We run guarded drilling cells in our joinery and panel plants and repair them ourselves.
We need a robotic arm with a drill as its tool, for workpieces too large to bring to a drill press.

1. Volume: 100 arms a year.
2. It drills straight down into work level with its mounting face, into walls, overhead and at slants between these, out to 1.4 m from the centre of its base.
3. It feeds with 300 N along the bit in any of these directions, for half of the working time. Peak torque at the bit is 23 N m.
4. It takes bits of up to 1 kg with shanks of 4 to 18 mm, and turns them at 900 rpm or more. It drills 28 mm in wood and plastics, and 10 mm in solid aluminium.
5. It turns at least 150° each way on its base. Every positioning axis reaches 50°/s.
6. At full feed the bit gives no more than 1.5 mm sideways.
7. It bolts to M20 threaded anchors already set on a 284 mm square, each up to 3 mm off its place. Its foot stays within 500 × 500 mm.
8. It runs from our cabinet: 48 V DC, 2,000 W, a CAN bus and a two-channel 24 V stop line.
9. When stopped or without power, it holds its position at any reach.
10. It works indoors at 5 to 40 °C, dry, among chips and dust.
11. Mass is at most 110 kg, for our workshop hoists.
12. Our fitters can replace any joint's drive, any moving cable and the bit holder on site with hand tools.
13. The maker should have general machining, sheet metal, welding, printing and assembly shops, and suppliers of castings, forgings, extrusions, mouldings, gears, electronics and standard parts.

## Design

## What a 300 N hole asks of an arm

A hole needs three axes for its place and two for its direction. The hardest case is overhead at full stretch: the feed presses back down and adds to the arm's weight.

| Choice | Taken | Alternative | Why it loses |
|---|---|---|---|
| Axes | five | four / six | four cannot slant the bit both ways; a sixth only turns it about itself |
| Feed | by the arm | quill on the head | the joints still carry the 300 N, plus the quill's weight at the far end |
| Reduction | strain wave | planetary | 3 arcmin of play is 1.5 mm at 1.69 m |
| Links | rails on a spine | round tube, 140 × 5 | the tube is stiffer in twist, but its leads lie together inside; grooves keep power and signals apart |

## Reaching down without running out of arm

The bit stands square to the forearm, so a vertical hole needs a level forearm. The tip lies 613 mm below it and the shoulder 220 mm above the mounting face. The elbow must therefore stand 393 mm above the shoulder. With an upper arm of 1,015 mm and a forearm of 678 mm, the reach is √(1,015² − 393²) + 678 = 1,614 mm. The sideways offsets at shoulder and elbow, 259 and 262 mm, nearly cancel.

## Five joints, three sizes of drive

The figures are in N m. Feed and mean loads are estimates, still to be tested. The mean is the root mean square with half of the time spent feeding. Continuous torque is motor × ratio × 0.6.

| Axis | Feeding | Mean | Motor, continuous | Reducer, peak |
|---|---|---|---|---|
| Base | 525 | 370 | 576 | 1,147 |
| Shoulder | 1,045 | 830 | 854 | 1,147 |
| Arm roll | 345 | 260 | 278 | 484 |
| Elbow | 315 | 235 | 278 | 484 |
| Forearm roll | under 60 | under 60 | 84 | 204 |

At the shoulder, 300 N × 1.693 m = 508 N m, and weight adds an estimated 535 to 555; the table takes the lower figure. The size 32 reducer, with its 484 N m peak, fails at both base and shoulder. The base's 6 N m motor would give the shoulder only 576 N m, so the shoulder gets a 152 mm motor of 8.9 N m. Its reducer allows 819 N m as a cycle's mean. A reducer wears by the turn and hardly turns while the bit feeds, so that mean is an estimated 620 N m. The feed's line crosses the forearm's axis, so the forearm roll carries only weight: 20 kg at 0.3 m would be 60 N m.

Each drive is a cartridge, built and tested on the bench: reducer, frameless motor, brake and two encoders. A hollow output shaft runs back through it, reads the joint and guards the cables.

## The arm roll's bending

While the bit feeds, about 930 N m bends the arm roll joint. Its reducer's own bearing allows 580. A separate crossed roller bearing, 160 × 186 × 13, carries the bending; its static rating is 3,800 N m, against 1,150 at the shoulder's peak. The link flange is thinned to a 1.8 mm diaphragm, so the reducer turns the link but hardly bends. Two steel rings, each with 24 M5 screws, clamp the bearing. Its outer ring has no bond, which would have to be freed before the drive comes out. The clamp ring also leans on its outer edge, which gives its screws a lever of 1.9, so they press on the bearing's ring with 24 × 7 / 1.9 = 88 kN; at a friction of 0.1 that holds 8.8 kN sideways, and arm and feed bring less than 1 kN.

## Links that carry twist and leads

Four rails are bonded and screwed round a spine into one closed section, 114 × 136 mm. The upper link is 688 mm long. A wall hole twists it with 300 N × 0.678 m = 203 N m. With an estimated torsion constant of 5.1 × 10⁶ mm⁴ this gives 203,000 × 688 / (26,000 × 5.1 × 10⁶) = 1.1 mrad. The bit's tip can stand 262 + 613 = 875 mm to the side of the link's axis, so it gives 0.9 mm across the bit.

Seven leads pass through every hollow shaft: four for power, then earth, bus and stop line. The bundle is 14 mm across and the smallest shaft bore 17.5 mm. Along the links, power runs in the side grooves and signals in the front groove, 63 mm apart between centres. At both roll joints a clamp ends the twist, and a coupler lets the link unplug.

## A drill head light enough for the far end

A direct motor with 25 N m of peak torque weighs 2.2 kg. An 85 mm motor weighs 0.6 kg and needs one planetary stage of 1 + 70/20 = 4.5 to 1. The gears take back part of the saving, but the shoulder has little to spare. The bit gets 10.4 N m rated, 23 N m peak and, at less torque, 4,500 / 4.5 = 1,000 rpm. Two 7206 angular contact bearings, 86 mm apart, take the thrust. The keyless chuck holds 3 to 20 mm.

## Making a hundred a year

| Pieces | Material | Process | What it asks of the shape |
|---|---|---|---|
| Base plate, five tee housings | A356 | sand cast, milled | one core each; tee walls of 4 or 5 mm |
| Covers, collars, motor and spindle housings, output shafts, spindle disc, chuck nose | 6061-T6 | turned, milled where needed | round sections |
| Link flanges | 7075-T6 | turned, milled | the upper arm's diaphragm in one piece with its flange |
| Rails, spines | 6063-T6 | extruded, sawn, drilled | constant section; one rail profile serves all four corners of a link |
| Encoder carriers, heat spreaders, trims | 5052-H32 | laser cut, machined where needed | flat |
| Bearing clamp rings | C45 | turned or laser cut, drilled | one flat ring, one sleeve with a lip |
| Rotor shafts, bearing spacer | stainless 303 | turned, ground | ground seats |
| Spindle, ring gear | 42CrMo4 | turned; ground or broached | open tooth ends |
| Spindle rotor shaft | C45 | turned, ground | ground journals |
| Sun, planets | 16MnCr5 | hobbed, case hardened | ground bores |
| Vents, caps, clips, keepers, boots, clamps, bushes, chuck sleeve | PA12 | powder printed | no tools; hooks lie along the layers |
| Seam rings, filters | felt, foam | die cut | flat |

Milled from solid, the shoulder housing would start as a block of 258 × 214 × 254 mm, 38 kg. Casting avoids that.

Reducers, motors, brakes, encoders, bearings, chuck, connectors and conduits are bought. Six identical drive boards sit under the covers.

## Building and repairing it

The shoulder drive goes into its housing, and the column is screwed to its output through the column's vent window. The base drive and plate follow, and the plate is anchored. Then come the arm roll, the wired upper link, elbow, forearm and drill head. Boards, covers and vents close it.

For repairs, covers and vents come off, links unplug, and crimp contacts unlatch so that leads can be drawn out. An M10 screw jacks the chuck off its taper.

## Check against the brief

| Need | Verdict |
|---|---|
| 100 a year | not yet shown: the largest tools are patterns for six castings and dies for three extrusions, but the shops' hours for two arms a week must be worked out; not costed |
| 1.4 m reach | met: 1,614 mm down, 1,612 into a wall, 1,677 overhead, 1,000 + (678 + 613) × 0.707 = 1,913 at 45° |
| 300 N, half of the time | to be tested: the shoulder motor has 3% to spare at most, the arm roll's 7% |
| 23 N m peak | met by the drive's rating, with nothing to spare; the motor's own peak is 6.7 × 4.5 = 30 N m before gear losses |
| Bits and speed | met: 3 to 20 mm for 4 to 18, 1,000 rpm for 900; the 1 kg is in the shoulder's 555 N m |
| 28 mm wood, 10 mm aluminium | to be tested: about 4.9 N m is needed for wood; in aluminium the thrust must be measured against 300 N |
| 150° and 50°/s | met: 170° at the base; the slowest axes reach 60°/s, the shoulder by field weakening, with 8.9 × 1,300 / 1,600 = 7.2 N m against 5.8 to lift the arm |
| 1.5 mm sideways | to be tested: links give about 1 mm; joints add to it. Their bearings' tilt must be worked out first, and the rails thickened if the sum passes 1.5 |
| Anchors, foot | foot met: 416 mm deep with sockets, of 500. Anchors open: Ø26 holes leave 3 mm round an M20, but nothing for their own tolerance; they must grow to Ø27, and their sinks from Ø43 to Ø44 |
| Cabinet | 48 V, CAN bus and stop line met; 2,000 W to be tested: lifting at full stretch takes 555 × 1.05 / 0.6 = 970 W, and the spindle is rated at 750 W |
| Holds when stopped | met: the shoulder brake gives 5 × 160 = 800 N m against 555, those of arm roll and elbow 1.5 × 160 = 240 against 140 at most, that of the forearm roll 150 against 60 |
| Chips, 5 to 40 °C | to be tested: dust at felt seams and filters, heat in the closed housings |
| 110 kg | met by estimate: 92 to 98 kg, not yet weighed |
| Repairs | partly missed: for the base and shoulder drives, and for the leads through both, the arm must be unbolted and hoisted: the base leads' clip and plugs are reached from under the plate, and the shoulder leads' power plugs don't pass the 20 mm bore of its cable bush, so they come out with the drive. The other drives and leads and the chuck come out with hand tools, the arm roll's drive too, as its bearing is clamped without bond; before release, a test must show that the bearing's outer ring doesn't creep under full bending. May your fitters use a hoist for those two drives and their leads? |

These weak spots stay open:

- The shoulder may have to wait between holes when its winding reaches 110 °C. If a heat run in a 40 °C room shows that, its housing needs a vent or its motor a longer stack.
- There are no hard stops; the controller keeps the ranges. A fault in it could drive a joint past its range, where the arm can tear its leads or strike a fitter, so fixed stops must be added before release. The model still lacks them. They need buffers: at 1,600 rpm the shoulder's rotor, an estimated 0.004 kg m², carries 0.004 × 168² / 2 = 56 J, and the reducer's peak torque takes 56 / 1,147 = 0.049 rad, or 2.8°, to stop it. The buffers' stroke, seats that bear their force on both sides of each seam, and the range that this leaves each joint have still to be worked out.
- The controller must ramp the feed and lead the joints by the links' twist.
- The spindle gives its rated torque for half of the time only, as its housing has no vent.
- Spindle bearing preload rises from 0.1 kN cold to an estimated 1.3 kN at 40 K warmer; the bearings' heat and life at that load must be worked out.
- A worn brake means changing the whole cartridge, and a damaged rail the whole link.
- The feed alone bends the forearm roll's reducer bearing with 300 × (0.678 − 0.116) = 169 N m, and weight adds to that. Overhead at full stretch, the base's reducer bearing takes the shoulder's 1,045 N m as bending. The supplier must confirm both ratings.

design.py (build123d, millimetres) builds the pieces and their assembly, and ends with product, the parts list, where each made piece names the folder of its shop programs. Its other words: bodies: what moves as one, the first standing still; joins: how the copies of a body hold; joints: a tree, each at 0 in the pose drawn; couples: gears, screws, belts and cables; cables: drawn only; order: each copy with the way it comes from, and how far; show: about six seconds of the product at work; stands: false if it is held, hung or bolted down; mounted: what a wall, door or bench holds; yearly: how many are made in a year; spec: the ratings, loads, sizes and flows of such a product; drives: what moves each axis; tools: tool points with their payload; unit: two parts of one bought reducer or screw; tolerances: datums, sizes and fits that matter, by piece. Part 1 of 4:

FILE: design.py
"""Five-axis drilling arm with open rail links: cast tee housings, strain wave joints and a geared spindle."""
import math
from collections import defaultdict
from types import SimpleNamespace as Sizes

from build123d import *


# ---------------------------------------------------------------- axes and pose
YAW, LIFT, ROLL, BEND, TWIST = -14.5, 46, 19, -49, 13
SHOULDER_HEIGHT, SHOULDER_OFFSET = 220, 259
UPPER_ARM, ELBOW_OFFSET, FOREARM = 1015, 262, 678
SEAM = 2  # gap between two housings, closed by a felt ring
FELT = 2.5  # the ring before it is squeezed
PLAY, WIDE_PLAY = 0.04, 0.12  # of a pilot in its bore, and in one that is milled round
BOND = 0.05  # of a bonded round seat
RING_BOND = 0.025  # of a bearing's outer ring in retaining compound
RING_FLOAT = 0.1  # of a rotor's rear bearing in its seat: an O-ring centres it, and gives way to the shaft's run-out
RING_PRESS = {62: 0.04, 35: 0.03}  # of an outer ring in aluminium, by its diameter, so that it stays tight when warm
K5, GRINDING = 0.01, 0.1  # a ground journal over its size, and what turning leaves on it a side
LEAD_IN = 0.5
PITCH = {3: 0.5, 4: 0.7, 5: 0.8, 6: 1, 8: 1.25, 10: 1.5}
CLEAR = {3: 3.4, 4: 4.5, 5: 5.5, 6: 6.6, 8: 9}
HEAD = {3: 5.5, 4: 7, 5: 8.5, 6: 10, 8: 13}  # ISO 4762
SINK = {3: 6, 4: 8, 5: 10, 6: 11, 8: 15}  # counterbores and spot faces
KEY = {3: 2.5, 4: 3, 5: 4, 6: 5, 8: 6}
HEAD_ROOM = 0.3  # over a sunk head
CONE_HEAD = 2.24  # ISO 10642, times the thread
LOW_HEAD = 5  # DIN 7984 M8
WASHER, WASHER_SEAT = {5: (10, 1), 6: (14, 1.6), 8: (16, 1.6)}, {5: 12, 8: 18}  # captive under the heads that bear on a casting, or over a wide hole
TAPPING_PILOT = 3.3  # for a 4.2 screw in PA12
PIN_TIGHT, PIN_LOOSE = -0.02, 0.03  # of a reamed hole over its dowel
GLAND = {1.5: (1.2, 2), 2: (1.6, 2.7)}  # an O-ring's cord: depth and width of its room
MARK, MARK_DEPTH = 4, 2.5  # mastering notch on each side of a joint's seam


# ---------------------------------------------------------------- joint drives
def drive_sizes(**given):
    """A drive's levels along its axis: z = 0 is the seat of the reducer's flange, the output looks up"""
    d = Sizes(**{"housing": f"Motor housing {given['size']}", **given})
    d.hub = d.shaft + 5  # the output shaft's flange centres the next link, 3 deep in each
    d.pilot = d.body + 2 * d.sleeve
    d.input_end = -d.depth - d.input_out
    d.rotor_head = -d.depth - 2
    d.rotor_top = d.rotor_head - 3.5
    d.rotor_end = d.rotor_top - d.stack - 4
    d.stack_top = d.rotor_top - 2
    d.stack_end = d.stack_top - d.stack
    d.wall_top = d.stack_end - d.coil - 1.5
    d.wall_end = d.wall_top - d.wall
    d.bearing_end = d.wall_top - d.bearing[2]
    d.boss_end = d.bearing_end - 1.5
    d.brake_end = d.wall_end - d.brake_length
    d.ring_top = d.brake_end - 1
    d.shaft_end = d.ring_top - ENCODER_RING
    d.carrier_top = d.ring_top - 2 * READER[2]
    d.carrier_end = d.carrier_top - ENCODER_CARRIER
    d.tube_end = d.carrier_top - d.tube_bearing[2]
    d.seat = d.bearing[0] - 1  # carries brake hub and encoder ring
    d.flats = d.seat - 2
    d.ring_seat = d.tube - 0.8
    d.reader_r = d.ring / 2 + 0.4 + READER[0] / 2
    return d


READER, READER_HOLES, READER_SINK, READER_PIN = (12, 22, 6), 14, 3.2, 3  # a dowel sets its gap to the ring
ENCODER_RING, ENCODER_CARRIER = 5, 6
HUB_DEPTH = 3  # the reducers are ordered with this pilot recess in the output, and the input shaft ending under it
INPUT_SCREWS, INPUT_GRIP, INPUT_THREAD = 6, 6, 4.5
OUTPUT_HOLES, OUTPUT_THREAD = 12, 1.5  # ten are tapped and two reamed; their depth, times their diameter
BUSH_LIP, BUSH_LENGTH, BUSH_FLANGE = 1, 1.5, 1.5
REAR_CORD, REAR_GLAND = 1.5, 3  # the O-ring round a rotor's rear bearing, and its depth in the seat
WIRE, THIN_WIRE, LEAD_PITCH = 4.5, 3, 10  # single cores of 4 and 1.5 mm2; each phase has a hole of its own, and so has the thermistor
SHOULDER_MOTOR = dict(motor="Shoulder", stator=152, stack=25, coil=6.5, gap=122, rotor_bore=80, rim=3, slots=24, poles=28, rear_chamfer=7, lead_r=64, lead_hole=6, lead=WIRE)
LARGE_MOTOR = dict(motor="Large", stator=130, stack=25, coil=6.5, gap=100, rotor_bore=80, rim=3, slots=24, poles=28, rear_chamfer=7, lead_r=53, lead_hole=6, lead=WIRE)
MEDIUM_MOTOR = dict(motor="Medium", stator=100, stack=18, coil=6, gap=75, rotor_bore=62, rim=2.5, slots=24, poles=28, rear_chamfer=5.5, lead_r=41.5, lead_hole=4.5, lead=THIN_WIRE)
SMALL_MOTOR = dict(motor="Small", stator=85, stack=13, coil=5.5, gap=63, rotor_bore=51, rim=2.2, slots=18, poles=20, rear_chamfer=3, lead_r=36.5, lead_hole=4.5, lead=THIN_WIRE)
LARGE_KIT = dict(kit="Large", wall=6, bearing=(40, 52, 7), shaft_bore=32, tube=30, tube_bore=22, tube_bearing=(25, 32, 4),
                 brake=92, brake_length=19, brake_pcd=83, brake_lean=30, brake_m=4, post_sink=4, ring=52)
SMALL_KIT = dict(kit="Small", wall=4.5, bearing=(30, 42, 7), shaft_bore=23.5, tube=22, tube_bore=17.5, tube_bearing=(20, 27, 4),
                 brake=66, brake_length=14, brake_pcd=59, brake_lean=45, brake_m=3, post_sink=2.5, ring=42)
REDUCER_45 = dict(size=45, ratio=160, flange=195, flange_t=16, pcd=180, count=18, m=6, body=160, depth=44, out_z=32, bore=52, shaft=62, out_d=134, out_pcd=100, out_m=8, out_pin=20,
                  input_d=70, input_out=8, input_pcd=61, input_m=4, input_sink=8, sleeve=4, seat_ring=15)
DRIVE_45 = drive_sizes(lip=5, **REDUCER_45, **LARGE_MOTOR, **LARGE_KIT)
SHOULDER_DRIVE = drive_sizes(lip=15, housing="Shoulder motor housing", **REDUCER_45, **SHOULDER_MOTOR, **LARGE_KIT)  # the thick lip holds its wider motor clear of the arm roll's
DRIVE_32 = drive_sizes(size=32, ratio=160, flange=147, flange_t=11, pcd=132, count=12, m=5, body=115, depth=32.5, out_z=25, bore=36, shaft=44, out_d=97, out_pcd=72, out_m=5, out_pin=14,
                       input_d=54, input_out=7, input_pcd=45, input_m=4, input_sink=8, sleeve=3, lip=4, seat_ring=11, **MEDIUM_MOTOR, **SMALL_KIT)
DRIVE_25 = drive_sizes(size=25, ratio=100, flange=115, flange_t=9, pcd=102, count=12, m=4, body=90, depth=27.5, out_z=21, bore=29, shaft=35, out_d=76, out_pcd=57, out_m=4, out_pin=10,
                       input_d=42, input_out=6, input_pcd=35.5, input_m=3, input_sink=5, sleeve=2.5, lip=4, seat_ring=10, **SMALL_MOTOR, **SMALL_KIT)
LEAD_SINK = 1.5  # a motor lead's hole is countersunk this much wider
AIR_GAP = 0.6

# ---------------------------------------------------------------- the arm roll's own bearing, in its drive's coordinates
# It is preloaded, and carries the arm's bending: 470 N m at rest, 930 while the bit feeds and 1150 at the shoulder's peak, with a static rating of 3800 N m.
# The reducer drives through a diaphragm, so that its own bearing, which allows 580 N m, gets about a hundredth of that.
# Each steel clamp ring has 24 screws of class 12.9, drawn to 7 kN. At 1150 N m a screw of the outer ring holds 2.1 kN (lever 1.9) and one of the inner 2.5 kN
# (lever 2.2); neither ring lifts below 3200 N m.
ROLL_BEARING, ROLL_TOP = (160, 186, 13), 16.5
ROLL_NARROW = 0.12  # its rings are sold up to this much narrower; they are drawn, and their seats are cut, for the middle of that band
ROLL_RINGS = (*ROLL_BEARING[:2], ROLL_BEARING[2] - ROLL_NARROW / 2)
ROLL_FOOT = ROLL_TOP - ROLL_RINGS[2]
ROLL_FLOAT, ROLL_NIP = 0.2, 0.1  # the outer ring finds the reducer's axis, and is clamped there without bond; both rings stand proud of their seats
NIP_BAND = {"turned": 0.015, "milled": 0.02}  # plus or minus, on each depth that sets how proud they stand
INNER_CLAMP = Sizes(bore=148.6, outside=169, t=5.5, head=142, head_foot=11.6, top=20.5, pcd=152, count=24, m=5, grip=6.7, thread=6.5)  # a sleeve with a lip
OUTER_CLAMP = Sizes(bore=176, outside=206, t=8, pcd=195, count=24, m=5, grip=2.7, thread=15)
CLAMP_PRESS = 0.06  # the inner clamp ring's screws draw it this tight into the flange, which centres the bearing on the reducer
CLAMP_SINK, CLAMP_ROOM, LIP_ROOM = 9, OUTER_CLAMP.outside / 2 + 0.3, INNER_CLAMP.outside / 2 + 1.5
DIAPHRAGM, DIAPHRAGM_RING, FLANGE_THREAD = 1.8, (45, 70), 10

# ---------------------------------------------------------------- links: X lies across the screw faces, Y across the conduit faces
LINK_X, LINK_Y, LINK_CORNER = 57, 68, 58
SIDE_GROOVE, SIDE_FLOOR = 19, 49.5  # half width and floor of the grooves that hold the corrugated conduits
FRONT_GROOVE, FRONT_MOUTH, FRONT_FLOOR = 20, 27, 40
SCREW_ROW = 43
# Rails and spine are bonded and screwed into one closed section, whose metal lies in its skin. The upper link's torsion constant is 5.1e6 mm4, the forearm's 3.8e6.
# With 300 N of feed the tip gives 1 across its axis in a wall hole, and 0.5 drilling down; the controller ramps the feed, and leads the joints by that twist.
UPPER_RAIL_WALLS, FORE_RAIL_WALLS, SPINE_WALLS = (5, 2.5), (2.5, 1.6), (5, 2.5)  # skin and webs
GLUE_LINE, SPINE_THREAD = 0.2, 15  # epoxy between a rail and the spine's arm; depth of the threads in the spine
SCREW_BOSS, SCREW_CELL, SPINE_BOSS, RAIL_BOSS = 13, 9.8, 12, 16  # along the screws: width of the spine's boss and of the rail's cell, depth of the boss in each
PORT, PORT_D, PORT_THREAD = (47, SCREW_ROW), 6.8, 21  # screw port of a rail
SPINE_SHORT, SPINE_DOWEL = 0.5, (14, 41)  # the collars bear on the rails only
UPPER_SCREWS, UPPER_PITCH = 6, 114
FORE_SCREWS, FORE_PITCH = 4, 98
CONDUIT, CONDUIT_BORE, CONDUIT_PITCH = 17, 12.5, 7.5
CONDUIT_AT = (9.5, SIDE_FLOOR + CONDUIT / 2)
SLEEVING, SLEEVING_BORE = 11, 9
SLEEVING_AT = (FRONT_FLOOR + SLEEVING / 2, 6)
CONDUIT_SOCKET, CONDUIT_PLAY, CONDUIT_END_PLAY = 3.5, 0.5, 0.2
UPPER_CLIPS, FORE_CLIPS = (-114, 114), (0,)  # from the middle of the link
CLIP_WIDTH, CLIP_WALL = 11, 4
BOOT, BOOT_LENGTH = 15, 40  # over the ends of the smooth conduits
CLIP_HOLE, CLIP_LEG, CLIP_LEG_WIDTH, CLIP_BARB = 9, 11.9, 5, 1.1
UPPER_KEEPERS, FORE_KEEPERS, KEEPER_FROM_END = 5, 3, 4  # between each pair of corrugated conduits; the first and last, in corrugations from the ends
KEEPER_HEAD, KEEPER_TOP, KEEPER_SEAT = (13, 2), 67.2, 7.95  # the head lies down in a valley of both conduits: its size, its top, and its radius round each
KEEPER_BLADE, KEEPER_SLIT, KEEPER_HOLE, KEEPER_BARB = (1.6, 6.6), (2.4, 15), 7, 0.8
DOWEL, DOWEL_LENGTH, DOWEL_HOLE, DOWEL_SLOT = 5, 12, 9, 7
DOWEL_TIGHT, DOWEL_LOOSE = DOWEL + PIN_TIGHT, DOWEL + PIN_LOOSE

# ---------------------------------------------------------------- collars: z = 0 is the seat of the rails
COLLAR_FACE, COLLAR_BACK, COLLAR_CHAMFER = 1.5, -19.5, 7
COLLAR_WEB, TRIM_R = 12, 86
LINK_PILOT, LINK_PCD, LINK_SCREW_ANGLE, LINK_DOWEL_ANGLE = 172, 160, 16, 30  # a driver of 30 stands on each screw, beside the rails
LINK_FLANGE = 9
SPIGOT = SEAM - COLLAR_BACK - COLLAR_WEB
CHANNEL_DEPTH, CHANNEL, CHANNEL_END, CHANNEL_CORNER, COLLAR_RECESS = 6.5, 30, 64, 6, 54  # cable ways in the collar's back
CABLE_SLOT, CABLE_SLOT_LENGTH = 7, 11
RISER = {CONDUIT: 37, SLEEVING: 27.5}  # how far inside its conduit a lead comes down out of the spine
COLLAR_HOLE, COLLAR_WINDOW = 25, (34, 72)  # as turned, and as milled: it passes over lead clamp and coupler

# ---------------------------------------------------------------- lead clamp and coupler on a roll joint's flange, in the link's coordinates; they stand up into the spine
LEAD_CLAMP, LEAD_CLAMP_TOP, LEAD_CLAMP_SLIT = (30, 5), 50, 1  # square and corner
LEAD_GRIP, LEAD_MOUTH = (12.8, 4, 20), 20  # squeezes the seven leads, which lie 13.5 across: bore, from, to; the bore before and behind it
LEAD_CLAMP_FOOT, LEAD_CLAMP_R = (12, 6), 28  # width and thickness; the place of its screw
LEAD_SCREW, LEAD_SCREW_SEAT = (10.5, 12), 5.5  # a screw across the slit: x and z; y under its head
COUPLER, COUPLER_BACK, COUPLER_NECK = 24, 32, (21, 19, 38, 44)  # the socket; its neck: diameter, across the flats, from, to
COUPLER_RING, COUPLER_PLUG, COUPLER_FRONT = (32, 66, 90), (28, 118), 130  # the plug's bayonet ring: diameter, from, to; its body; its gland's end

# ---------------------------------------------------------------- housings: the barrel lies on Z with its cover up, the branch on +X
LARGE_R, SMALL_R, BLEND = 107, 97, 18
LARGE_WALL, SMALL_WALL, STOCK = 5, 4, 2.5
INNER_BLEND = 17  # of the core, where a branch with a spigot leaves its barrel
LARGE_COLLAR, SMALL_COLLAR = LARGE_R + 0.5, SMALL_R + 0.5
BRANCH_STEP = 0.5  # a branch is this much thinner than its barrel, so that the blend runs all round
LUG_R, LUG, LUG_BOSS, LUG_STEP = 52, 10, 12, 5  # carry the boards and the cover
EARTH_R, EARTH_LUG, EARTH_SEAT = 76, 45, 15  # a housing's own earth screw
TIE_R, TIE_LUGS, BUNDLE = 64, {"in": 135, "out": 225}, 14.4  # the through leads are tied under two lugs
STANDOFF, STANDOFF_THREAD, STANDOFF_STUD = 15, 8, 14
SPREADER, SPREADER_T, SPREADER_ARM, SPREADER_GAP = 52, 5, 12, 1  # takes a bridge's heat to the lugs
GAP_PAD, GAP_PAD_X = (23, 48, 1.2), 14  # under the bridge, before it is squeezed
HEADER_X, HEADER_WINDOW = -10.4, (18, 6)  # the board's programming header, and the room for its pins
BOARD_T, BOARD, BOARD_CORNER, BOARD_HOLE = 1.6, 96, 10, 4.3
STOREY = SPREADER_T + BOARD_T + STANDOFF
COVER_WEB, COVER_STEP, CAP_RECESS, CAP_BOSS = 3, 0.5, 1.5, 6
COVER_SPIGOT, COVER_WALL, COVER_LEAD_IN, COVER_CORD, COVER_GLAND = 7.5, 3, 1, 2, -3.5  # the cover sits on the rim, and an O-ring seals its spigot
CAP_SCREW_SEAT, CAP_BOSS_RIM, CAP_WALL = 11.5, 8, 4
CAP_SLEEVE, SLEEVE_FLANGE = (8.4, 12), (14.6, 1)  # takes the load of the screws off the plastic
LARGE_COVER = Sizes(name="Large", r=LARGE_R, wall=LARGE_WALL, height=24, edge=15, cap=74, cap_top=56, cap_height=12, screws=37)
SMALL_COVER = Sizes(name="Small", r=SMALL_R, wall=SMALL_WALL, height=18, edge=13, cap=64.5, cap_top=47, cap_height=12, screws=32.5)
HEAD_COVER = Sizes(name="Head", r=SMALL_R, wall=SMALL_WALL, height=26, edge=11, cap=67, cap_top=17, cap_height=18, screws=32.5)
SMALL_VENT = Sizes(name="Small", r=SMALL_R, wall=SMALL_WALL, length=168, width=112, corner=32, top=111, shift=0)
LARGE_VENT = Sizes(name="Large", r=LARGE_R, wall=LARGE_WALL, length=174, width=122, corner=32, top=117, shift=26)
VENT_SLOTS, VENT_SLOT, VENT_PITCH = 8, (68, 4), 16
VENT_WALL, VENT_RIM, VENT_PLAY = 2.5, 4, 1
VENT_BARB, VENT_HOOK, VENT_HOOKS_AT = 2.4, 14, 40  # the barb outlasts the cast window's tolerance
FILTER, FILTER_T, FILTER_CORNER = (84, 130), 3, 10


def tee_sizes(**given):
    """marks: the angles of the mastering notches, round the front and round the branch."""
    t = Sizes(**{"boards": 1, "drive": None, "vent": None, "recess": 0, "floor": None, "marks": (None, None), **given})
    t.r = t.cover.r
    t.inner = t.r - t.cover.wall
    t.seat = t.recess - t.front
    t.cover_web = t.rear + t.cover.height - CAP_RECESS - COVER_WEB
    t.lug = t.cover_web - t.boards * STOREY
    t.bar = min(t.lug - LUG_STEP, t.rear - COVER_SPIGOT - 1)  # the lugs' arms stay under the cover's pilot
    return t


def sunk_seat(d):
    """How far under its seam a drive sits whose output carries a link."""
    return LINK_FLANGE + d.out_z + d.lip - SPIGOT


NECK_TOP = 72
SHOULDER = tee_sizes(front=130, rear=124, branch=151, end="drive", drive=SHOULDER_DRIVE, cover=LARGE_COVER, boards=2, marks=(180, 0))
COLUMN = tee_sizes(front=SHOULDER_HEIGHT - NECK_TOP - SEAM, rear=124, branch=SHOULDER_OFFSET - SHOULDER.front - SEAM, end="floor",
                   drive=DRIVE_45, floor=SHOULDER_DRIVE, cover=LARGE_COVER, vent=LARGE_VENT, marks=(180, 0))
ELBOW = tee_sizes(front=124, rear=127, branch=133, end="spigot", drive=DRIVE_32, cover=SMALL_COVER, vent=SMALL_VENT, marks=(0, None))
WRIST = tee_sizes(front=126, rear=122, branch=ELBOW_OFFSET - ELBOW.front - SEAM, end="floor", drive=DRIVE_25, floor=DRIVE_32,
                  recess=sunk_seat(DRIVE_25), cover=SMALL_COVER, vent=SMALL_VENT, marks=(180, 180))
DRILL = tee_sizes(front=142, rear=120, branch=122, end="spigot", cover=HEAD_COVER)
FLOOR_GRIP = {45: 10, 32: 9.5}  # under the heads of the output screws
SPOT_FACE, FLANGE_ROOM = 1.5, 8
SPIGOT_BORE, SPIGOT_ROOT = 140, 8
DRILL_PILOT, DRILL_SEAT_RING, SEAT_WEB = 140, 11, 6
LINK_INSET = SEAM - COLLAR_BACK
UPPER_LENGTH = UPPER_ARM - SHOULDER.branch - ELBOW.branch - 2 * LINK_INSET
FORE_LENGTH = FOREARM - WRIST.front - DRILL.branch - 2 * LINK_INSET

# ---------------------------------------------------------------- base plate
PLATE_HALF, PLATE_T, PLATE_CORNER = 198, 26, 52
PLATE_WAVE = ((122, 198, 60), (84, 186, 50), (0, 204, 280))  # along a side, out from the middle, radius
CONE_FOOT, CONE_TOP, CONE_BLEND = 185, 55, 40
DRAFT = 2
ANCHOR_SQUARE, ANCHOR_SEAT, ANCHOR_SINK = 284, 22, 43
ANCHOR, ANCHOR_HOLE, ANCHOR_WASHER = 20, 26, (21, 37, 3)  # screw and washer find an anchor that stands up to 3 off its place
RIBS, RIB, PLATE_RIM, PLATE_WEB = 8, 8, 10, 9
SOCKET_BOSS, SOCKET_WALL, BOSS_DRAFT = (92, 46), 9, 1.1  # at the back of the plate
POWER_INLET = Sizes(name="Power", x=-18, flange=38, holes=30, bore=28)
SIGNAL_INLET = Sizes(name="Signal", x=21, flange=26, holes=20, bore=18)
INLETS, INLET_HEIGHT, INLET_FLANGE, INLET_BACK = (POWER_INLET, SIGNAL_INLET), 21, 3, 50  # the last: to the end of the plug behind an inlet
OUTPUT_FACE = NECK_TOP + SEAM - DRIVE_45.lip - DRIVE_45.out_z
UNDER_FLOOR = OUTPUT_FACE - FLOOR_GRIP[45]
P_CLIP, P_CLIP_WIDTH, P_CLIP_BAND, P_CLIP_SCREW, P_CLIP_END = 15, 12, 1.4, 15.5, 21.5
P_CLIP_Y, P_CLIP_SEAT = 74, (8, 30)  # its seat under the floor: x and diameter

# ---------------------------------------------------------------- drill head: levels under the forearm's axis
RING_BOTTOM, RING_CHAMFER = -162, 8
RING_RECESS, RING_GRIP, SPINDLE_PILOT = -147, 14, 4
RING_PCD, RING_SCREW_ANGLE = 156, 14
RING_HOLES = (13, 13)  # drilled to save weight: diameter, depth
SPINDLE_BEARING, LOWER_BEARING, UPPER_BEARING = (30, 62, 16), -206, -120  # 7206, back to back
QUILL_D, SPACER = 70, (30.1, 38)  # the housing reaches down into the sleeve; a spacer stands between the inner rings
SPACER_OVER = 0.03  # it is so much longer than the housing between its shoulders: 0.025 for the rings' fits and 0.005 for the nut's squeeze
MODULE, SUN, PLANET, PLANETS = 1.25, 20, 25, 3
RING_TEETH = SUN + 2 * PLANET
SPINDLE_RATIO = 1 + RING_TEETH / SUN
PLANET_CIRCLE = MODULE * (SUN + PLANET) / 2
BACKLASH, GEAR_WIDTH = 0.08, 11.6
CUP_PRESS, CUP_BAND = 0.015, 0.006  # a planet's bore under its HK0810 cup, and its band: the upper half of N6, which leaves the needles play on an m6 pin
SPINDLE_CORE, ROTOR_HOLES = (18, 110), (6, 11, 17.5)  # drilled to save weight: diameter, depth; count, diameter, radius
CARRIER_D, CARRIER_TOP, CARRIER_T, CARRIER_HOLE = 78, -92, 10, 16
RING_GEAR_D, RING_GEAR_SEAT, RING_GEAR_T = 114, -93, 13.5
GEARBOX_D, GEARBOX_PCD, GEARBOX_SCREWS, GEARBOX_FLANGE, GEARBOX_NECK = 120, 103, 6, 13, 76
GEAR_COVER_TOP, MOTOR_FLANGE = -70, 5
SPINDLE_MOTOR = Sizes(**{**SMALL_MOTOR, "motor": "Spindle", "stack": 23, "lead": WIRE, "lead_hole": LARGE_MOTOR["lead_hole"]}, stack_end=-55, ring=SMALL_KIT["ring"])
MOTOR_BEARING, FRONT_BEARING, REAR_BEARING, MOTOR_TOP = (17, 35, 10), -71, -25, -13  # 6003
SUN_BORE, SUN_KEY, KEYWAY, SPINDLE_RING_BORE = 10, (3, 10), (1.8, 1.4), 15
PLANET_PIN, PLANET_PIN_HOLE, PLANET_KEEPER = (8, 24), 7.98, 34  # outside that radius the gear cover keeps the planets on their pins
CORE_PLUG, CORE_PLUG_SEAT = (20, 6, 0.8), 7  # keeps the grease in the gear room: diameter, length, sheet; depth of its shoulder
DISC_KEY, DISC_KEYWAY, DISC_KEY_AT = (6, 14), (3.5, 2.8), -214.5
LOCK_PIN, LOCK_LEVEL, LOCK_ANGLE = 5.2, -151, 270  # a 5 mm pin through this hole holds the spindle while the chuck is turned
LOCK_RIM, LOCK_TOP, LOCK_NOTCHES, LOCK_NOTCH = (64.5, 67.5), -148.5, 6, 6
DISC_D, DISC_TOP, DISC_BOTTOM = 142, -163, -176
DISC_WALL, DISC_HUB, DISC_RELIEF = 3, 22, (19.5, 36.5, 1)  # the relief clears quill and outer ring: radii, depth
NUT_TOP, NUT, NUT_PITCH = -226, (45, 9), 1.5  # KMK 6
CHUCK_TOP, TAPER, RETAINER = -240, (21.793, 40.5, 19.922), 15  # drill chuck taper B22 of DIN 238: diameter, length, 1 in
CHUCK_D, HOOD_TOP, HOOD_CONE = 65, -255, -322
SLEEVE_D, SLEEVE_TOP, SLEEVE_WAIST, SLEEVE_BOTTOM, SLEEVE_WALL = 162, -170, -272, -323, 4
SLEEVE_LIP = (2, 3)  # round the nose: wall, height
FLUTES, FLUTE_R, FLUTE_DEPTH = 16, 13, 2.5
NOSE_D, NOSE_TIP_D, NOSE_END = 92, 62, -352
NOSE_FLANGE, NOSE_FLANGE_D, NOSE_PCD, NOSE_TOP, SET_SCREWS = -296, 116, 104, -272, -281
NOSE_WAIST = (-320, -299, 71)  # from, to, diameter
THIRDS = (0, 120, 240)
JAW_ROOT_D, JAW_TIP_D, JAW_END, JAW_GAP = 42, 30, -392, 5
SHANK, SHANK_TOP, BIT_STEP, BIT_D, BIT_TIP, BIT_LEAD = 17, -318, (23.5, -424, -450), 28, -613, 120

# ---------------------------------------------------------------- sockets on the drive board: side, place along it, kind
SOCKET_KINDS = {"Power": (20.8, 10.5, 19, 18), "Motor": (20, 8, 18, 14), "Bus": (10, 5, 7.5, 4), "Stop": (20, 5, 7.5, 4),
                "Encoder": (14, 5, 7.5, 4), "Brake": (6, 5, 7.5, 4), "Thermistor": (8, 5, 7.5, 4)}  # wide, high, on the board, past it
SOCKETS = {"power in": (90, 0, "Power"), "bus in": (90, 19, "Bus"), "stop in": (90, -22, "Stop"),
           "power out": (270, 0, "Power"), "bus out": (270, -19, "Bus"), "stop out": (270, 22, "Stop"),
           "motor": (0, 0, "Motor"), "brake": (180, 24, "Brake"), "motor encoder": (180, 12, "Encoder"), "joint encoder": (180, -12, "Encoder"),
           "thermistor": (180, -25, "Thermistor")}
HEAVY_PINS = {"Power": Sizes(count=2, pitch=10.9, hole=3.8, row=16.6), "Motor": Sizes(count=3, pitch=6, hole=2.8, row=16)}  # XT90 and MR60; the row's distance from the edge

UP = (Align.CENTER, Align.CENTER, Align.MIN)
DOWN = (Align.CENTER, Align.CENTER, Align.MAX)


# ================================================================ sketch helpers
def outline(corners, plane=Plane.XY):
    """A closed sketch through (x, y) corners; a third number chamfers the corner, or rounds it if it is negative."""
    turn = sum(a[0] * b[1] - a[1] * b[0] for a, b in zip(corners, corners[1:] + corners[:1]))
    with BuildSketch() as sketch:
        Polygon(*[c[:2] for c in (corners if turn > 0 else corners[::-1])], align=None)
        for x, y, size in (c for c in corners if len(c) == 3):
            corner = sketch.vertices().sort_by_distance((x, y, 0))[0]
            chamfer(corner, size) if size > 0 else fillet(corner, -size)
    return plane * sketch.face()


def section(corners):
    """Half the section of a round piece, as (radius, z)."""
    return outline(corners, Plane.XZ)


def branch_section(corners):
    """The same about a housing's branch, as (radius, x)."""
    return outline(corners, Plane.YX)


def circle_of(radius, count, start=0):
    return [polar(radius, start + 360 * k / count) for k in range(count)]


def polar(radius, angle):
    return radius * math.cos(math.radians(angle)), radius * math.sin(math.radians(angle))


def mirrored(x, y):
    return [(x, y), (-x, y), (-x, -y), (x, -y)]


def at(points, z):
    return [(x, y, z) for x, y in points]


def link_screws():
    """Three before each screw face, and one before each conduit face."""
    return [polar(LINK_PCD / 2, side + lean) for side in (0, 180) for lean in (-LINK_SCREW_ANGLE, 0, LINK_SCREW_ANGLE, 90)]


def link_dowel():
    return polar(LINK_PCD / 2, LINK_DOWEL_ANGLE)


def ring_screws():
    return [polar(RING_PCD / 2, side + lean) for side in range(0, 360, 90) for lean in (-RING_SCREW_ANGLE, RING_SCREW_ANGLE)]


def output_holes(d):
    return circle_of(d.out_pcd / 2, OUTPUT_HOLES, 180 / OUTPUT_HOLES)


def output_screws(d):
    return output_holes(d)[1:-1]


def output_dowels(d):
    """They clock the link, and stand where the next drive would be in a driver's way."""
    return output_holes(d)[::OUTPUT_HOLES - 1]


def brake_screws(d):
    """The first two also hold the encoder carrier."""
    return [polar(d.brake_pcd / 2, side + lean) for side in (180, 0) for lean in (-d.brake_lean, d.brake_lean)]


def lead_holes(m):
    """Three for the phases, and one for the winding's thermistor."""
    return [(k * LEAD_PITCH, math.sqrt(m.lead_r ** 2 - (k * LEAD_PITCH) ** 2)) for k in (-1, 0, 1, -2)]


def lead_clamp_screws():
    return circle_of(LEAD_CLAMP_R, 2, 90)


def inlet_frame(inlet):
    return Pos(inlet.x, PLATE_HALF, INLET_HEIGHT) * Rot(-90, 0, 0)


def inlet_screws(inlet):
    return mirrored(inlet.holes / 2, inlet.holes / 2)


def clamp_screws(clamp):
    return circle_of(clamp.pcd / 2, clamp.count, 180 / clamp.count)


def mastering_notch(radius):
    """In a rim whose face is z = 0, on +X; a 4 mm pin lies in the notches on both sides of a seam when the joint is at its mastering angle"""
    with BuildPart() as notch:
        with BuildSketch():
            with Locations((radius - MARK_DEPTH + MARK, 0)):
                SlotOverall(2 * MARK, MARK)
        extrude(amount=-MARK)
    return notch.part


def gearbox_screws():
    return circle_of(GEARBOX_PCD / 2, GEARBOX_SCREWS, 180 / GEARBOX_SCREWS)


def lug_places():
    return circle_of(LUG_R, 4, 45)


def cap_screws(c):
    return circle_of(c.screws, 4, 45)


def reader_screws(d):
    return [(-d.reader_r, side * READER_HOLES / 2) for side in (1, -1)]


def gear_outline(teeth, tip, root, backlash):
    """Involute teeth of 20 degrees, the first on +X."""
    pitch = MODULE * teeth / 2
    base = pitch * math.cos(math.radians(20))
    involute = lambda r: math.degrees(math.sqrt(r * r - base * base) / base - math.acos(base / r))
    half = lambda r: 90 / teeth - math.degrees(backlash / 2 / pitch) + involute(pitch) - involute(max(r, base))
    foot = max(base, root)
    radii = [foot + (tip - foot) * k / 4 for k in range(5)]
    with BuildSketch() as sketch:
        with BuildLine():
            for k in range(teeth):
                mid, step = 360 * k / teeth, 360 / teeth
                for side in (-1, 1):
                    Spline(*[polar(r, mid + side * half(r)) for r in radii])
                    if foot > root:
                        Line(polar(root, mid + side * half(foot)), polar(foot, mid + side * half(foot)))
                ThreePointArc(polar(tip, mid - half(tip)), polar(tip, mid), polar(tip, mid + half(tip)))
                ThreePointArc(polar(root, mid + half(foot)), polar(root, mid + step / 2), polar(root, mid + step - half(foot)))
        make_face()
    return sketch.sketch


# ================================================================ base plate
def plate_outline():
    side = [(-x, y, -r) for x, y, r in PLATE_WAVE[:-1]] + [(x, y, -r) for x, y, r in PLATE_WAVE[::-1]] + [(PLATE_HALF, PLATE_HALF, -PLATE_CORNER)]
    corners = []
    for _ in range(4):
        corners += side
        side = [(y, -x, r) for x, y, r in side]
    return outline(corners, Plane.XY.offset(-STOCK))


def output_pocket(d, face, mouth):
    """The room, as cast, round a reducer's flange and screws, from its output face to past the seam."""
    flange = face + d.out_z - d.flange_t - d.m - 2
    return [(d.body / 2 + 3, face + STOCK), (d.body / 2 + 4, flange - 3), (d.flange / 2 - 1.5, flange), (d.flange / 2 - 0.5, mouth)]


def base_room():
    """The hollow under the plate, between its ribs, and the passage to the sockets"""
    d, under = DRIVE_45, UNDER_FLOOR - SPOT_FACE
    width, height = SOCKET_BOSS
    with BuildPart() as hollow:
        revolve(section([(0, -STOCK), (CONE_FOOT - 4, -STOCK), (CONE_FOOT - 5, PLATE_T - 7, -4), (LARGE_R + 8, CONE_TOP - 12, -6), (d.body / 2 + 8, under, -10), (0, under)]), Axis.Z)
        extrude(offset(plate_outline(), -PLATE_RIM, mode=Mode.PRIVATE), PLATE_T - PLATE_WEB + STOCK, taper=DRAFT)
        with Locations(at(mirrored(ANCHOR_SQUARE / 2, ANCHOR_SQUARE / 2), -STOCK)):
            Cone(ANCHOR_SINK / 2 + 2, ANCHOR_SINK / 2 + 3, PLATE_T, align=UP, mode=Mode.SUBTRACT)
        with BuildSketch(Plane.XY.offset(3)):
            with PolarLocations(CONE_FOOT - 45, RIBS, start_angle=180 / RIBS):
                SlotOverall(130, RIB)
        extrude(amount=CONE_TOP, taper=-DRAFT, mode=Mode.SUBTRACT)
        with BuildSketch(Plane.XY.offset(-STOCK)):
            with Locations((0, PLATE_HALF - SOCKET_WALL - 30)):
                RectangleRounded(width - 14, 60, 5)
        extrude(amount=height - 7 + STOCK, taper=DRAFT)
        Cylinder(d.hub / 2 - STOCK, OUTPUT_FACE + STOCK, align=UP)
    return hollow.part


def base_outside():
    """The plate's skin, with stock on the underside and the neck."""
    width, height = SOCKET_BOSS
    with BuildPart() as skin:
        extrude(plate_outline(), PLATE_T + STOCK)
        draft(skin.faces().sort_by(Axis.Z)[1:-1], Plane.XY, DRAFT)
        fillet(skin.faces().sort_by(Axis.Z)[-1].edges(), 2.5)
        revolve(section([(0, 0), (CONE_FOOT + 8, 0), (CONE_FOOT + 8, PLATE_T), (CONE_FOOT, PLATE_T, -CONE_BLEND), (LARGE_R + 1, CONE_TOP, -10),
                         (LARGE_R + 0.3, NECK_TOP + STOCK), (0, NECK_TOP + STOCK)]), Axis.Z)
        with BuildSketch(Plane.XY.offset(-STOCK)):  # boss for the sockets
            with Locations((0, PLATE_HALF + STOCK - 40)):
                RectangleRounded(width, 80, 8)
        extrude(amount=height + STOCK, taper=BOSS_DRAFT)
        with Locations((0, 0, OUTPUT_FACE + STOCK)):  # the neck is cast thick, to feed the cone
            Cone(DRIVE_45.body / 2 + 2, DRIVE_45.body / 2 + 4, NECK_TOP - OUTPUT_FACE, align=UP, mode=Mode.SUBTRACT)
    return skin.part


def floor_cut(d, face, mouth):
    """What is machined where a reducer's output is screwed on: pilot bore, face, and room for the flange of the large one."""
    room = [(d.body / 2 + 2, face), (d.body / 2 + 2, face + FLANGE_ROOM)]
    if d.size == 45:
        room += [(d.flange / 2 + 1.5, face + FLANGE_ROOM), (d.flange / 2 + 1.5, mouth)]
    return [(0, face - 16), (d.hub / 2, face - 16), (d.hub / 2, face, LEAD_IN), *room, (0, room[-1][1])]


BASE_MARK = Pos(0, 0, NECK_TOP) * Rot(0, 0, 90)


def make_base_plate():
    d = DRIVE_45
    with BuildPart() as base:
        add(base_outside())
        add(base_room(), mode=Mode.SUBTRACT)
        split(bisect_by=Plane.XY, keep=Keep.TOP)
        split(bisect_by=Plane.XY.offset(NECK_TOP), keep=Keep.BOTTOM)
        revolve(section(floor_cut(d, OUTPUT_FACE, NECK_TOP)), Axis.Z, mode=Mode.SUBTRACT)
        with Locations(at(output_screws(d), UNDER_FLOOR)):
            Cylinder(CLEAR[8] / 2, FLOOR_GRIP[45], align=UP, mode=Mode.SUBTRACT)
            Cylinder(WASHER_SEAT[8] / 2, 5, align=DOWN, mode=Mode.SUBTRACT)
        with Locations(at(output_dowels(d), OUTPUT_FACE)):
            Cylinder((d.out_m + PIN_TIGHT) / 2, FLOOR_GRIP[45] + SPOT_FACE + 1, align=DOWN, mode=Mode.SUBTRACT)
        add(BASE_MARK * mastering_notch(LARGE_R), mode=Mode.SUBTRACT)
        with Locations((P_CLIP_SEAT[0], P_CLIP_Y, UNDER_FLOOR)):
            Cylinder(P_CLIP_SEAT[1] / 2, UNDER_FLOOR, align=DOWN, mode=Mode.SUBTRACT)
        with Locations((P_CLIP_SCREW, P_CLIP_Y, UNDER_FLOOR)):
            Cylinder(5 / 2, FLOOR_GRIP[45], align=UP, mode=Mode.SUBTRACT)
        with Locations(at(mirrored(ANCHOR_SQUARE / 2, ANCHOR_SQUARE / 2), ANCHOR_SEAT)):  # for M20 screws into bonded anchor sleeves
            Cylinder(ANCHOR_HOLE / 2, PLATE_T, align=DOWN, mode=Mode.SUBTRACT)
            Cylinder(ANCHOR_SINK / 2, 12, align=UP, mode=Mode.SUBTRACT)
        with Locations((0, PLATE_HALF, 0)):  # the seat of the inlets' flanges, left bare
            Box(SOCKET_BOSS[0], 2 * STOCK, SOCKET_BOSS[1], align=(Align.CENTER, Align.MIN, Align.MIN), mode=Mode.SUBTRACT)
        for inlet in INLETS:
            with Locations(inlet_frame(inlet)):
                Cylinder(inlet.bore / 2, SOCKET_WALL + 4, align=DOWN, mode=Mode.SUBTRACT)
                with Locations(inlet_screws(inlet)):
                    Cylinder(3 / 2, SOCKET_WALL + 4, align=DOWN, mode=Mode.SUBTRACT)
    return base.part


# ================================================================ tee housings
def floor_level(t):
    return t.branch + SEAM - t.floor.lip - t.floor.out_z


def branch_seat(t):
    return t.branch - sunk_seat(DRIVE_32)


def roll_level(z):
    """Where a level of the arm roll's drive lies along the shoulder's branch."""
    return branch_seat(SHOULDER) + DRIVE_32.lip + z


def barrel_screws(t):
    return (circle_of(t.drive.pcd / 2, t.drive.count), t.drive.m) if t.drive else (ring_screws(), 6)


def barrel_pilot(t):
    return (t.drive.pilot, t.drive.seat_ring) if t.drive else (DRILL_PILOT, DRILL_SEAT_RING)


def earth_seat(t):
    return Rot(0, 0, EARTH_LUG) * Pos(EARTH_R, 0, t.bar - SPOT_FACE)


def window(t):
    v = t.vent
    with BuildSketch(Plane.YZ) as sketch:
        with Locations((0, v.shift)):
            RectangleRounded(v.width - 2 * VENT_RIM, v.length - 2 * VENT_RIM, v.corner - VENT_RIM)
    return sketch.sketch


def tee_outside(t, stock=STOCK):
    """The housing's skin, with stock on its three ends."""
    with BuildPart() as skin:
        with Locations((0, 0, -t.front - stock)):
            Cylinder(t.r, t.front + t.rear + 2 * stock, rotation=(0, 0, 180), align=UP)
        with BuildSketch(Plane.YZ):
            Circle(t.r - BRANCH_STEP)
        extrude(amount=t.branch + stock)
        fillet([e for e in skin.edges() if e.geom_type not in (GeomType.CIRCLE, GeomType.LINE)], BLEND)
        if t.end == "spigot":
            with BuildSketch(Plane.YZ.offset(t.branch)):
                Circle(LINK_PILOT / 2 + STOCK)
            extrude(amount=SPIGOT + stock)
    return skin.part


ROLL_MOUTH = ROLL_BEARING[1] / 2 - STOCK

def tee_room(t, past=STOCK + 1):
    """The room inside a housing as it is cast, running out past each opening"""
    (pilot, ring), inner, side = barrel_pilot(t), t.inner, t.inner - BRANCH_STEP - 0.5
    bore, lip, mouth = pilot / 2 - STOCK, t.r - 9, t.branch + past
    front = [(bore, -t.front - past)]
    if t.recess:
        front = [(lip, -t.front - past), (lip, 4 - t.front), (inner, 8 - t.front), (inner, t.seat - STOCK, -3), (bore, t.seat - STOCK)]
    web = [(inner, t.seat + ring, -3)]
    if t.drive and t.drive.size < 45:  # thinner outside the ring of screws
        pad, level = t.drive.pcd / 2 + t.drive.m + 2, t.seat + SEAT_WEB - STOCK * bool(t.recess)
        web = [(pad, t.seat + ring), (pad + 8, level), (inner, level, -3)]
    with BuildPart() as metal:  # what stands into the room
        for x, y in lug_places():
            with Locations(Pos(x, y, t.bar - LUG) * Rot(0, 0, math.degrees(math.atan2(y, x)))):
                Box(t.r - LUG_R, LUG, LUG, align=(Align.MIN, Align.CENTER, Align.MIN))
                Cylinder(LUG_BOSS / 2, t.lug - t.bar + LUG + STOCK, align=UP)
        if t.floor:
            back = floor_level(t) - FLOOR_GRIP[t.floor.size] - SPOT_FACE
            flat, slope, rise = (t.floor.body / 2 - 4, inner, 13) if t.floor.size == 45 else (t.floor.out_d / 2 - 2, t.floor.body / 2 + 4, 4.5)
            revolve(branch_section([(0, back), (flat, back), (slope, back + rise), (inner + 1, back + rise), (inner + 1, mouth), (0, mouth)]), Axis.X)
    with BuildPart() as room:
        if t.end == "spigot":
            branch = [(side, t.branch - SPIGOT_ROOT, -3), (SPIGOT_BORE / 2, t.branch - SPIGOT_ROOT), (SPIGOT_BORE / 2, mouth + SPIGOT)]
        elif t.end == "drive":
            d, seat = DRIVE_32, branch_seat(t)
            branch = [(side, seat - d.seat_ring, -3), (d.pilot / 2 - STOCK, seat - d.seat_ring), (d.pilot / 2 - STOCK, seat + STOCK),
                      (LIP_ROOM - STOCK, seat + STOCK, -3), (LIP_ROOM - STOCK, roll_level(ROLL_FOOT) + STOCK), (ROLL_MOUTH, roll_level(ROLL_FOOT) + 2 * STOCK, -3), (ROLL_MOUTH, mouth)]
        else:
            branch = [(side, t.r)]
        revolve(branch_section([(0, 0), (side, 0), *branch, (0, branch[-1][1])]), Axis.X)
        split(bisect_by=Plane.XY.offset(t.seat + ring + 1), keep=Keep.TOP)
        revolve(section([(0, -t.front - past), *front, (bore, t.seat + ring), *web, (inner, t.rear - 9), (inner - STOCK, t.rear - 6),
                         (inner - STOCK, t.rear + past), (0, t.rear + past)]).rotate(Axis.Z, 180), Axis.Z)
        if t.end == "spigot":  # the core follows the blend, so that the crotch freezes with the wall
            fillet([e for e in room.edges() if e.geom_type not in (GeomType.CIRCLE, GeomType.LINE)], INNER_BLEND)
        add(metal.part, mode=Mode.SUBTRACT)
        if t.floor:
            d, face = t.floor, floor_level(t)
            pocket = output_pocket(d, face, t.branch) + [(d.flange / 2 - 0.5, mouth)]
            if d is DRIVE_32:
                pocket = [(d.out_d / 2 + 3, face + STOCK), (d.out_d / 2 + 9, face - 1), (side, face - 1, -3), (side, t.branch - 8), (lip - 2, t.branch - 4), (lip - 2, mouth)]
            revolve(branch_section([(0, face - 20), (d.hub / 2 - STOCK, face - 20), (d.hub / 2 - STOCK, face + STOCK), *pocket, (0, mouth)]), Axis.X)
        if t.vent:
            extrude(Pos(-t.r / 2, 0, 0) * window(t), t.r / 2 + past, dir=(-1, 0, 0))
    return room.part


BRANCH_FACE = Rot(0, 90, 0)  # looks out of the branch; its X points to the barrel's front
FRONT_FACE = Rot(180, 0, 0)


def tee_marks(t):
    """The frame and the radius of the notch in the front and in the branch, where these end at a joint."""
    rims = ((FRONT_FACE * Pos(0, 0, t.front), t.r), (BRANCH_FACE * Pos(0, 0, t.branch), t.r - BRANCH_STEP))
    return [None if angle is None else (frame * Rot(0, 0, angle), radius) for (frame, radius), angle in zip(rims, t.marks)]


def housing(t):
    """A tee: the casting, then its faces, bores and holes."""
    (pilot, ring), out = barrel_pilot(t), t.r + 1
    with BuildPart() as tee:
        add(tee_outside(t))
        add(tee_room(t), mode=Mode.SUBTRACT)
        # front: seat and pilot of the drive
        front = [(t.drive.flange / 2 + 2, t.seat), (t.drive.flange / 2 + 2, -t.front)] if t.recess else []
        revolve(section([(0, t.seat + ring + 0.5), (pilot / 2, t.seat + ring + 0.5), (pilot / 2, t.seat, LEAD_IN), *front, (out, -t.front), (out, -t.front - 5), (0, -t.front - 5)]), Axis.Z, mode=Mode.SUBTRACT)
        holes, m = barrel_screws(t)
        with Locations(at(holes, t.seat)):
            Cylinder(m / 2, ring + 0.5, align=UP, mode=Mode.SUBTRACT)
        # rear: the cover's pilot, and the lugs
        revolve(section([(0, t.lug), (LUG_R + LUG_BOSS, t.lug), (LUG_R + LUG_BOSS, t.rear + 5), (0, t.rear + 5)]), Axis.Z, mode=Mode.SUBTRACT)
        revolve(section([(t.inner - 5, t.rear - COVER_SPIGOT), (t.inner, t.rear - COVER_SPIGOT), (t.inner, t.rear, COVER_LEAD_IN), (out, t.rear), (out, t.rear + 5), (t.inner - 5, t.rear + 5)]), Axis.Z, mode=Mode.SUBTRACT)
        with Locations(at(lug_places(), t.lug)):
            Cylinder(4 / 2, t.lug - t.bar + LUG + 1, align=DOWN, mode=Mode.SUBTRACT)
        with Locations(earth_seat(t)):  # left bare
            Cylinder(EARTH_SEAT / 2, SPOT_FACE + 1, align=UP, mode=Mode.SUBTRACT)
            Cylinder(4 / 2, LUG, align=DOWN, mode=Mode.SUBTRACT)
        # branch
        end = t.branch + SPIGOT
        if t.end == "spigot":
            revolve(branch_section([(0, end), (LINK_PILOT / 2 - WIDE_PLAY / 2, end, LEAD_IN), (LINK_PILOT / 2 - WIDE_PLAY / 2, t.branch), (out, t.branch), (out, end + 5), (0, end + 5)]), Axis.X, mode=Mode.SUBTRACT)
            with Locations(BRANCH_FACE):
                with Locations(at(link_screws(), end)):
                    Cylinder(6 / 2, SPIGOT + SPIGOT_ROOT + 0.5, align=DOWN, mode=Mode.SUBTRACT)
                with Locations((*link_dowel(), end)):
                    Cylinder(DOWEL_TIGHT / 2, SPIGOT + SPIGOT_ROOT + 0.5, align=DOWN, mode=Mode.SUBTRACT)
        else:
            revolve(branch_section([(0, t.branch), (out, t.branch), (out, t.branch + 5), (0, t.branch + 5)]), Axis.X, mode=Mode.SUBTRACT)
        if t.end == "drive":
            d, seat = DRIVE_32, branch_seat(t)
            room, bore, rim = LIP_ROOM, (ROLL_BEARING[1] + ROLL_FLOAT) / 2, CLAMP_ROOM
            foot, ledge = roll_level(ROLL_FOOT), roll_level(ROLL_TOP) - ROLL_NIP
            revolve(branch_section([(0, seat - d.seat_ring - 0.5), (d.pilot / 2, seat - d.seat_ring - 0.5), (d.pilot / 2, seat, LEAD_IN), (room, seat), (room, foot), (bore, foot),
                                    (bore, ledge, LEAD_IN), (rim, ledge), (rim, t.branch + 1), (0, t.branch + 1)]), Axis.X, mode=Mode.SUBTRACT)
            with Locations(BRANCH_FACE):
                with Locations(at(circle_of(d.pcd / 2, d.count), seat)):
                    Cylinder(d.m / 2, d.seat_ring + 0.5, align=DOWN, mode=Mode.SUBTRACT)
                with Locations(at(clamp_screws(OUTER_CLAMP), ledge)):
                    Cylinder(OUTER_CLAMP.m / 2, OUTER_CLAMP.thread, align=DOWN, mode=Mode.SUBTRACT)
        if t.floor:  # its screws are reached through the vent's window
            d, face = t.floor, floor_level(t)
            revolve(branch_section(floor_cut(d, face, t.branch)), Axis.X, mode=Mode.SUBTRACT)
            with Locations(BRANCH_FACE):
                with Locations(at(output_screws(d), face - FLOOR_GRIP[d.size])):
                    Cylinder(CLEAR[d.out_m] / 2, FLOOR_GRIP[d.size], align=UP, mode=Mode.SUBTRACT)
                    Cylinder(WASHER_SEAT[d.out_m] / 2, 4, align=DOWN, mode=Mode.SUBTRACT)
                with Locations(at(output_dowels(d), face)):
                    Cylinder((d.out_m + PIN_TIGHT) / 2, FLOOR_GRIP[d.size] + SPOT_FACE + 1, align=DOWN, mode=Mode.SUBTRACT)
        for frame, radius in filter(None, tee_marks(t)):
            add(frame * mastering_notch(radius), mode=Mode.SUBTRACT)
    return tee.part


def make_column_housing():
    return housing(COLUMN)


def make_shoulder_housing():
    return housing(SHOULDER)


def make_elbow_housing():
    return housing(ELBOW)


def make_forearm_housing():
    return housing(WRIST)


def make_drill_housing():
    return housing(DRILL)


# ================================================================ covers, caps and vents: a cover's z = 0 is the barrel's rim
COVER_HOLE = 25  # reaches the board's programming header
CAP_GAP = 1  # round the cap in its recess


def cover_gland(c):
    """The O-ring's groove: the radius of its floor, and its two flanks"""
    depth, width = GLAND[COVER_CORD]
    return c.r - c.wall - depth, COVER_GLAND - width / 2, COVER_GLAND + width / 2


def cover_seal(c):
    """The bore of its O-ring."""
    return 2 * (c.r - c.wall - COVER_CORD)


def cover_section(c):
    web, pilot, boss = c.height - CAP_RECESS - COVER_WEB, c.r - c.wall - 0.15, c.screws + CAP_BOSS_RIM
    (groove, low, high), end, ring = cover_gland(c), 0.5 - COVER_SPIGOT, c.r - c.edge - 1
    return section([(COVER_HOLE / 2, web, LEAD_IN), (pilot - COVER_WALL, web, c.edge - 10), (pilot - COVER_WALL, end), (pilot, end, LEAD_IN),
                    (pilot, low), (groove, low), (groove, high), (pilot, high), (pilot, 0), (c.r, 0, 1), (c.r, c.height - COVER_STEP, -c.edge), (ring, c.height - COVER_STEP), (ring, c.height),
                    (boss, c.height), (boss, c.height - CAP_RECESS + CAP_BOSS, LEAD_IN), (COVER_HOLE / 2, c.height - CAP_RECESS + CAP_BOSS, LEAD_IN)])


def cover(c):
    floor = c.height - CAP_RECESS
    with BuildPart() as dish:
        revolve(cover_section(c), Axis.Z)
        with BuildSketch(Plane.XY.offset(floor)):  # the cap lies in this recess
            Circle(c.cap + CAP_GAP)
            Circle(c.screws + CAP_BOSS_RIM, mode=Mode.SUBTRACT)
        extrude(amount=CAP_RECESS, mode=Mode.SUBTRACT)
        with Locations(at(cap_screws(c), floor + CAP_BOSS)):
            Hole(8 / 2, CAP_BOSS + COVER_WEB)
        with Locations(at(lug_places(), floor)):
            CounterSinkHole(CLEAR[4] / 2, CONE_HEAD * 4 / 2, COVER_WEB, 90)
    return dish.part


def make_large_cover():
    return cover(LARGE_COVER)


def make_small_cover():
    return cover(SMALL_COVER)


def make_head_cover():
    return cover(HEAD_COVER)


def cap(c):
    """z = 0 is the cover's top."""
    seat, boss = CAP_BOSS - CAP_RECESS, c.screws + CAP_BOSS_RIM + 0.3
    roof, foot = c.cap_height - CAP_WALL, 0.3 - CAP_RECESS
    underside = [(0, roof), (c.screws - 10, roof), (c.screws - 10, seat), (boss, seat), (boss + 2, roof - 1), (max(c.cap_top, boss + 8), roof - 1),
                 (c.cap - CAP_WALL, 0.5), (c.cap - CAP_WALL, foot), (c.cap, foot)]
    if c is HEAD_COVER:
        top = [(c.cap, 2), (c.cap - 12, c.cap_height - 3, -20), (c.cap_top + 1.5, c.cap_height - 0.3), (c.cap_top, c.cap_height + 1.3), (0, c.cap_height + 1.3)]
    else:
        top = [(c.cap, 3, -2), (c.cap_top, c.cap_height, -4), (0, c.cap_height)]
    with BuildPart() as dome:
        revolve(section([*underside, *top]), Axis.Z)
        with Locations(at(cap_screws(c), CAP_SCREW_SEAT - SLEEVE_FLANGE[1])):
            Cylinder(CAP_SLEEVE[1] / 2 + 0.15, CAP_SCREW_SEAT, align=DOWN, mode=Mode.SUBTRACT)
            Cylinder(SINK[8] / 2, c.cap_height, align=UP, mode=Mode.SUBTRACT)
        line = [(r - 0.4 * (r > c.cap_top + 2), z - 0.6, *size) for r, z, *size in top]  # the fine seam across the cap
        extrude(section([*line, (0, c.cap_height + 3), (c.cap + 1, c.cap_height + 3), (c.cap + 1, line[0][1])]), 0.5, both=True, mode=Mode.SUBTRACT)
        extrude(section([*line, (0, c.cap_height + 3), (c.cap + 1, c.cap_height + 3), (c.cap + 1, line[0][1])]).rotate(Axis.Z, 180), 0.5, both=True, mode=Mode.SUBTRACT)
    return dome.part


def make_large_cap():
    return cap(LARGE_COVER)


def make_small_cap():
    return cap(SMALL_COVER)


def make_head_cap():
    return cap(HEAD_COVER)


def vent(v):
    """A slotted hood on the barrel's back, in the housing's coordinates; four hooks catch behind the wall, and let go when it is levered off."""
    side, end, root = v.width / 2 - VENT_RIM - 0.3, v.length / 2 - VENT_RIM - VENT_PLAY, VENT_WALL - v.top - 1
    catch = -math.sqrt((v.r - v.wall) ** 2 - (side + 0.3) ** 2) - 0.2
    crest, tip = catch + VENT_BARB, catch + VENT_BARB + 6.5
    with BuildPart() as hood:
        with BuildSketch(Plane.YZ.offset(-v.top)):
            with Locations((0, v.shift)):
                RectangleRounded(v.width, v.length, v.corner)
        extrude(amount=v.top / 2)
        fillet(hood.faces().sort_by(Axis.X)[0].edges(), 1.5)
        with BuildSketch(Plane.YZ.offset(VENT_WALL - v.top)):
            with Locations((0, v.shift)):
                RectangleRounded(v.width - 2 * VENT_WALL, v.length - 2 * VENT_WALL, v.corner - VENT_WALL)
        extrude(amount=v.top / 2, mode=Mode.SUBTRACT)
        Cylinder(v.r, 2 * v.length, mode=Mode.SUBTRACT)
        hook = [(root, side), (catch, side), (crest, side + VENT_BARB), (crest + 1, side + VENT_BARB), (tip, side - 1), (tip, side - VENT_WALL), (root, side - VENT_WALL)]
        tongue = [(root, end), (v.wall - v.r, end, 1), (v.wall - v.r, end - VENT_WALL), (root, end - VENT_WALL)]
        for way in (1, -1):
            for level in (VENT_HOOKS_AT, -VENT_HOOKS_AT):
                extrude(outline([(x, way * y) for x, y in hook], Plane.XY.offset(v.shift + level)), VENT_HOOK / 2, both=True)
            extrude(outline([(x, v.shift + way * z, *size) for x, z, *size in tongue], Plane.XZ), VENT_HOOK / 2, both=True)
        with BuildSketch(Plane.YZ.offset(-v.top)):
            with Locations((0, v.shift)):
                with GridLocations(0, VENT_PITCH, 1, VENT_SLOTS):
                    SlotOverall(*VENT_SLOT)
        extrude(amount=VENT_WALL, mode=Mode.SUBTRACT)
    return hood.part


def make_small_vent():
    return vent(SMALL_VENT)


def make_large_vent():
    return vent(LARGE_VENT)


def make_vent_filter():
    """Open-cell foam behind the slots keeps the chips off the board"""
    with BuildPart() as pad:
        with BuildSketch():
            RectangleRounded(*FILTER, FILTER_CORNER)
        extrude(amount=FILTER_T)
    return pad.part


SEAM_RINGS = {"Joint": (DRIVE_45.flange + 0.4, 2 * LARGE_R - 3), "Large": (LINK_PILOT + 0.4, 2 * LARGE_R - 3), "Small": (LINK_PILOT + 0.4, 2 * SMALL_R - 3)}


def seam_ring(kind):
    bore, outside = SEAM_RINGS[kind]
    with BuildPart() as ring:
        with BuildSketch():
            Circle(outside / 2)
            Circle(bore / 2, mode=Mode.SUBTRACT)
        extrude(amount=FELT)
    return ring.part


def make_joint_seam_ring():
    return seam_ring("Joint")


def make_large_seam_ring():
    return seam_ring("Large")


def make_small_seam_ring():
    return seam_ring("Small")


# ================================================================ links, built along Z from 0
def rail_outlines(link):
    """The outside, then three cells: two webs carry the screws' load from the boss to the spine."""
    (skin, web), foot = link.walls, FRONT_GROOVE + GLUE_LINE
    outer = [(SIDE_GROOVE, foot, -1), (FRONT_FLOOR, foot, -1), (LINK_X, FRONT_MOUTH, -1), (LINK_X, LINK_CORNER, -1), (SIDE_GROOVE, LINK_Y, -1)]
    back, front, boss, low, high = SIDE_GROOVE + web, LINK_X - skin, LINK_X - RAIL_BOSS, SCREW_ROW - SCREW_CELL / 2, SCREW_ROW + SCREW_CELL / 2
    rise, fall = (FRONT_MOUTH - foot) / (LINK_X - FRONT_FLOOR), (LINK_Y - LINK_CORNER) / (LINK_X - SIDE_GROOVE)
    over, under = skin * math.hypot(1, rise), skin * math.hypot(1, fall)  # the two slanted walls, along Y
    inner = [(back, foot + web, -1), (FRONT_FLOOR - (over - web) / rise, foot + web, -1), (front, FRONT_MOUTH + over - skin * rise, -1), (front, low - web, -1), (back, low - web, -1)]
    middle = [(back, low, -1), (boss, low, -3), (boss, high, -3), (back, high, -1)]
    corner = [(SIDE_GROOVE + skin, high + web, -1), (front, high + web, -1), (front, LINK_CORNER - under + skin * fall, -1), (SIDE_GROOVE + skin, LINK_Y - under - skin * fall, -1)]
    return outer, inner, middle, corner
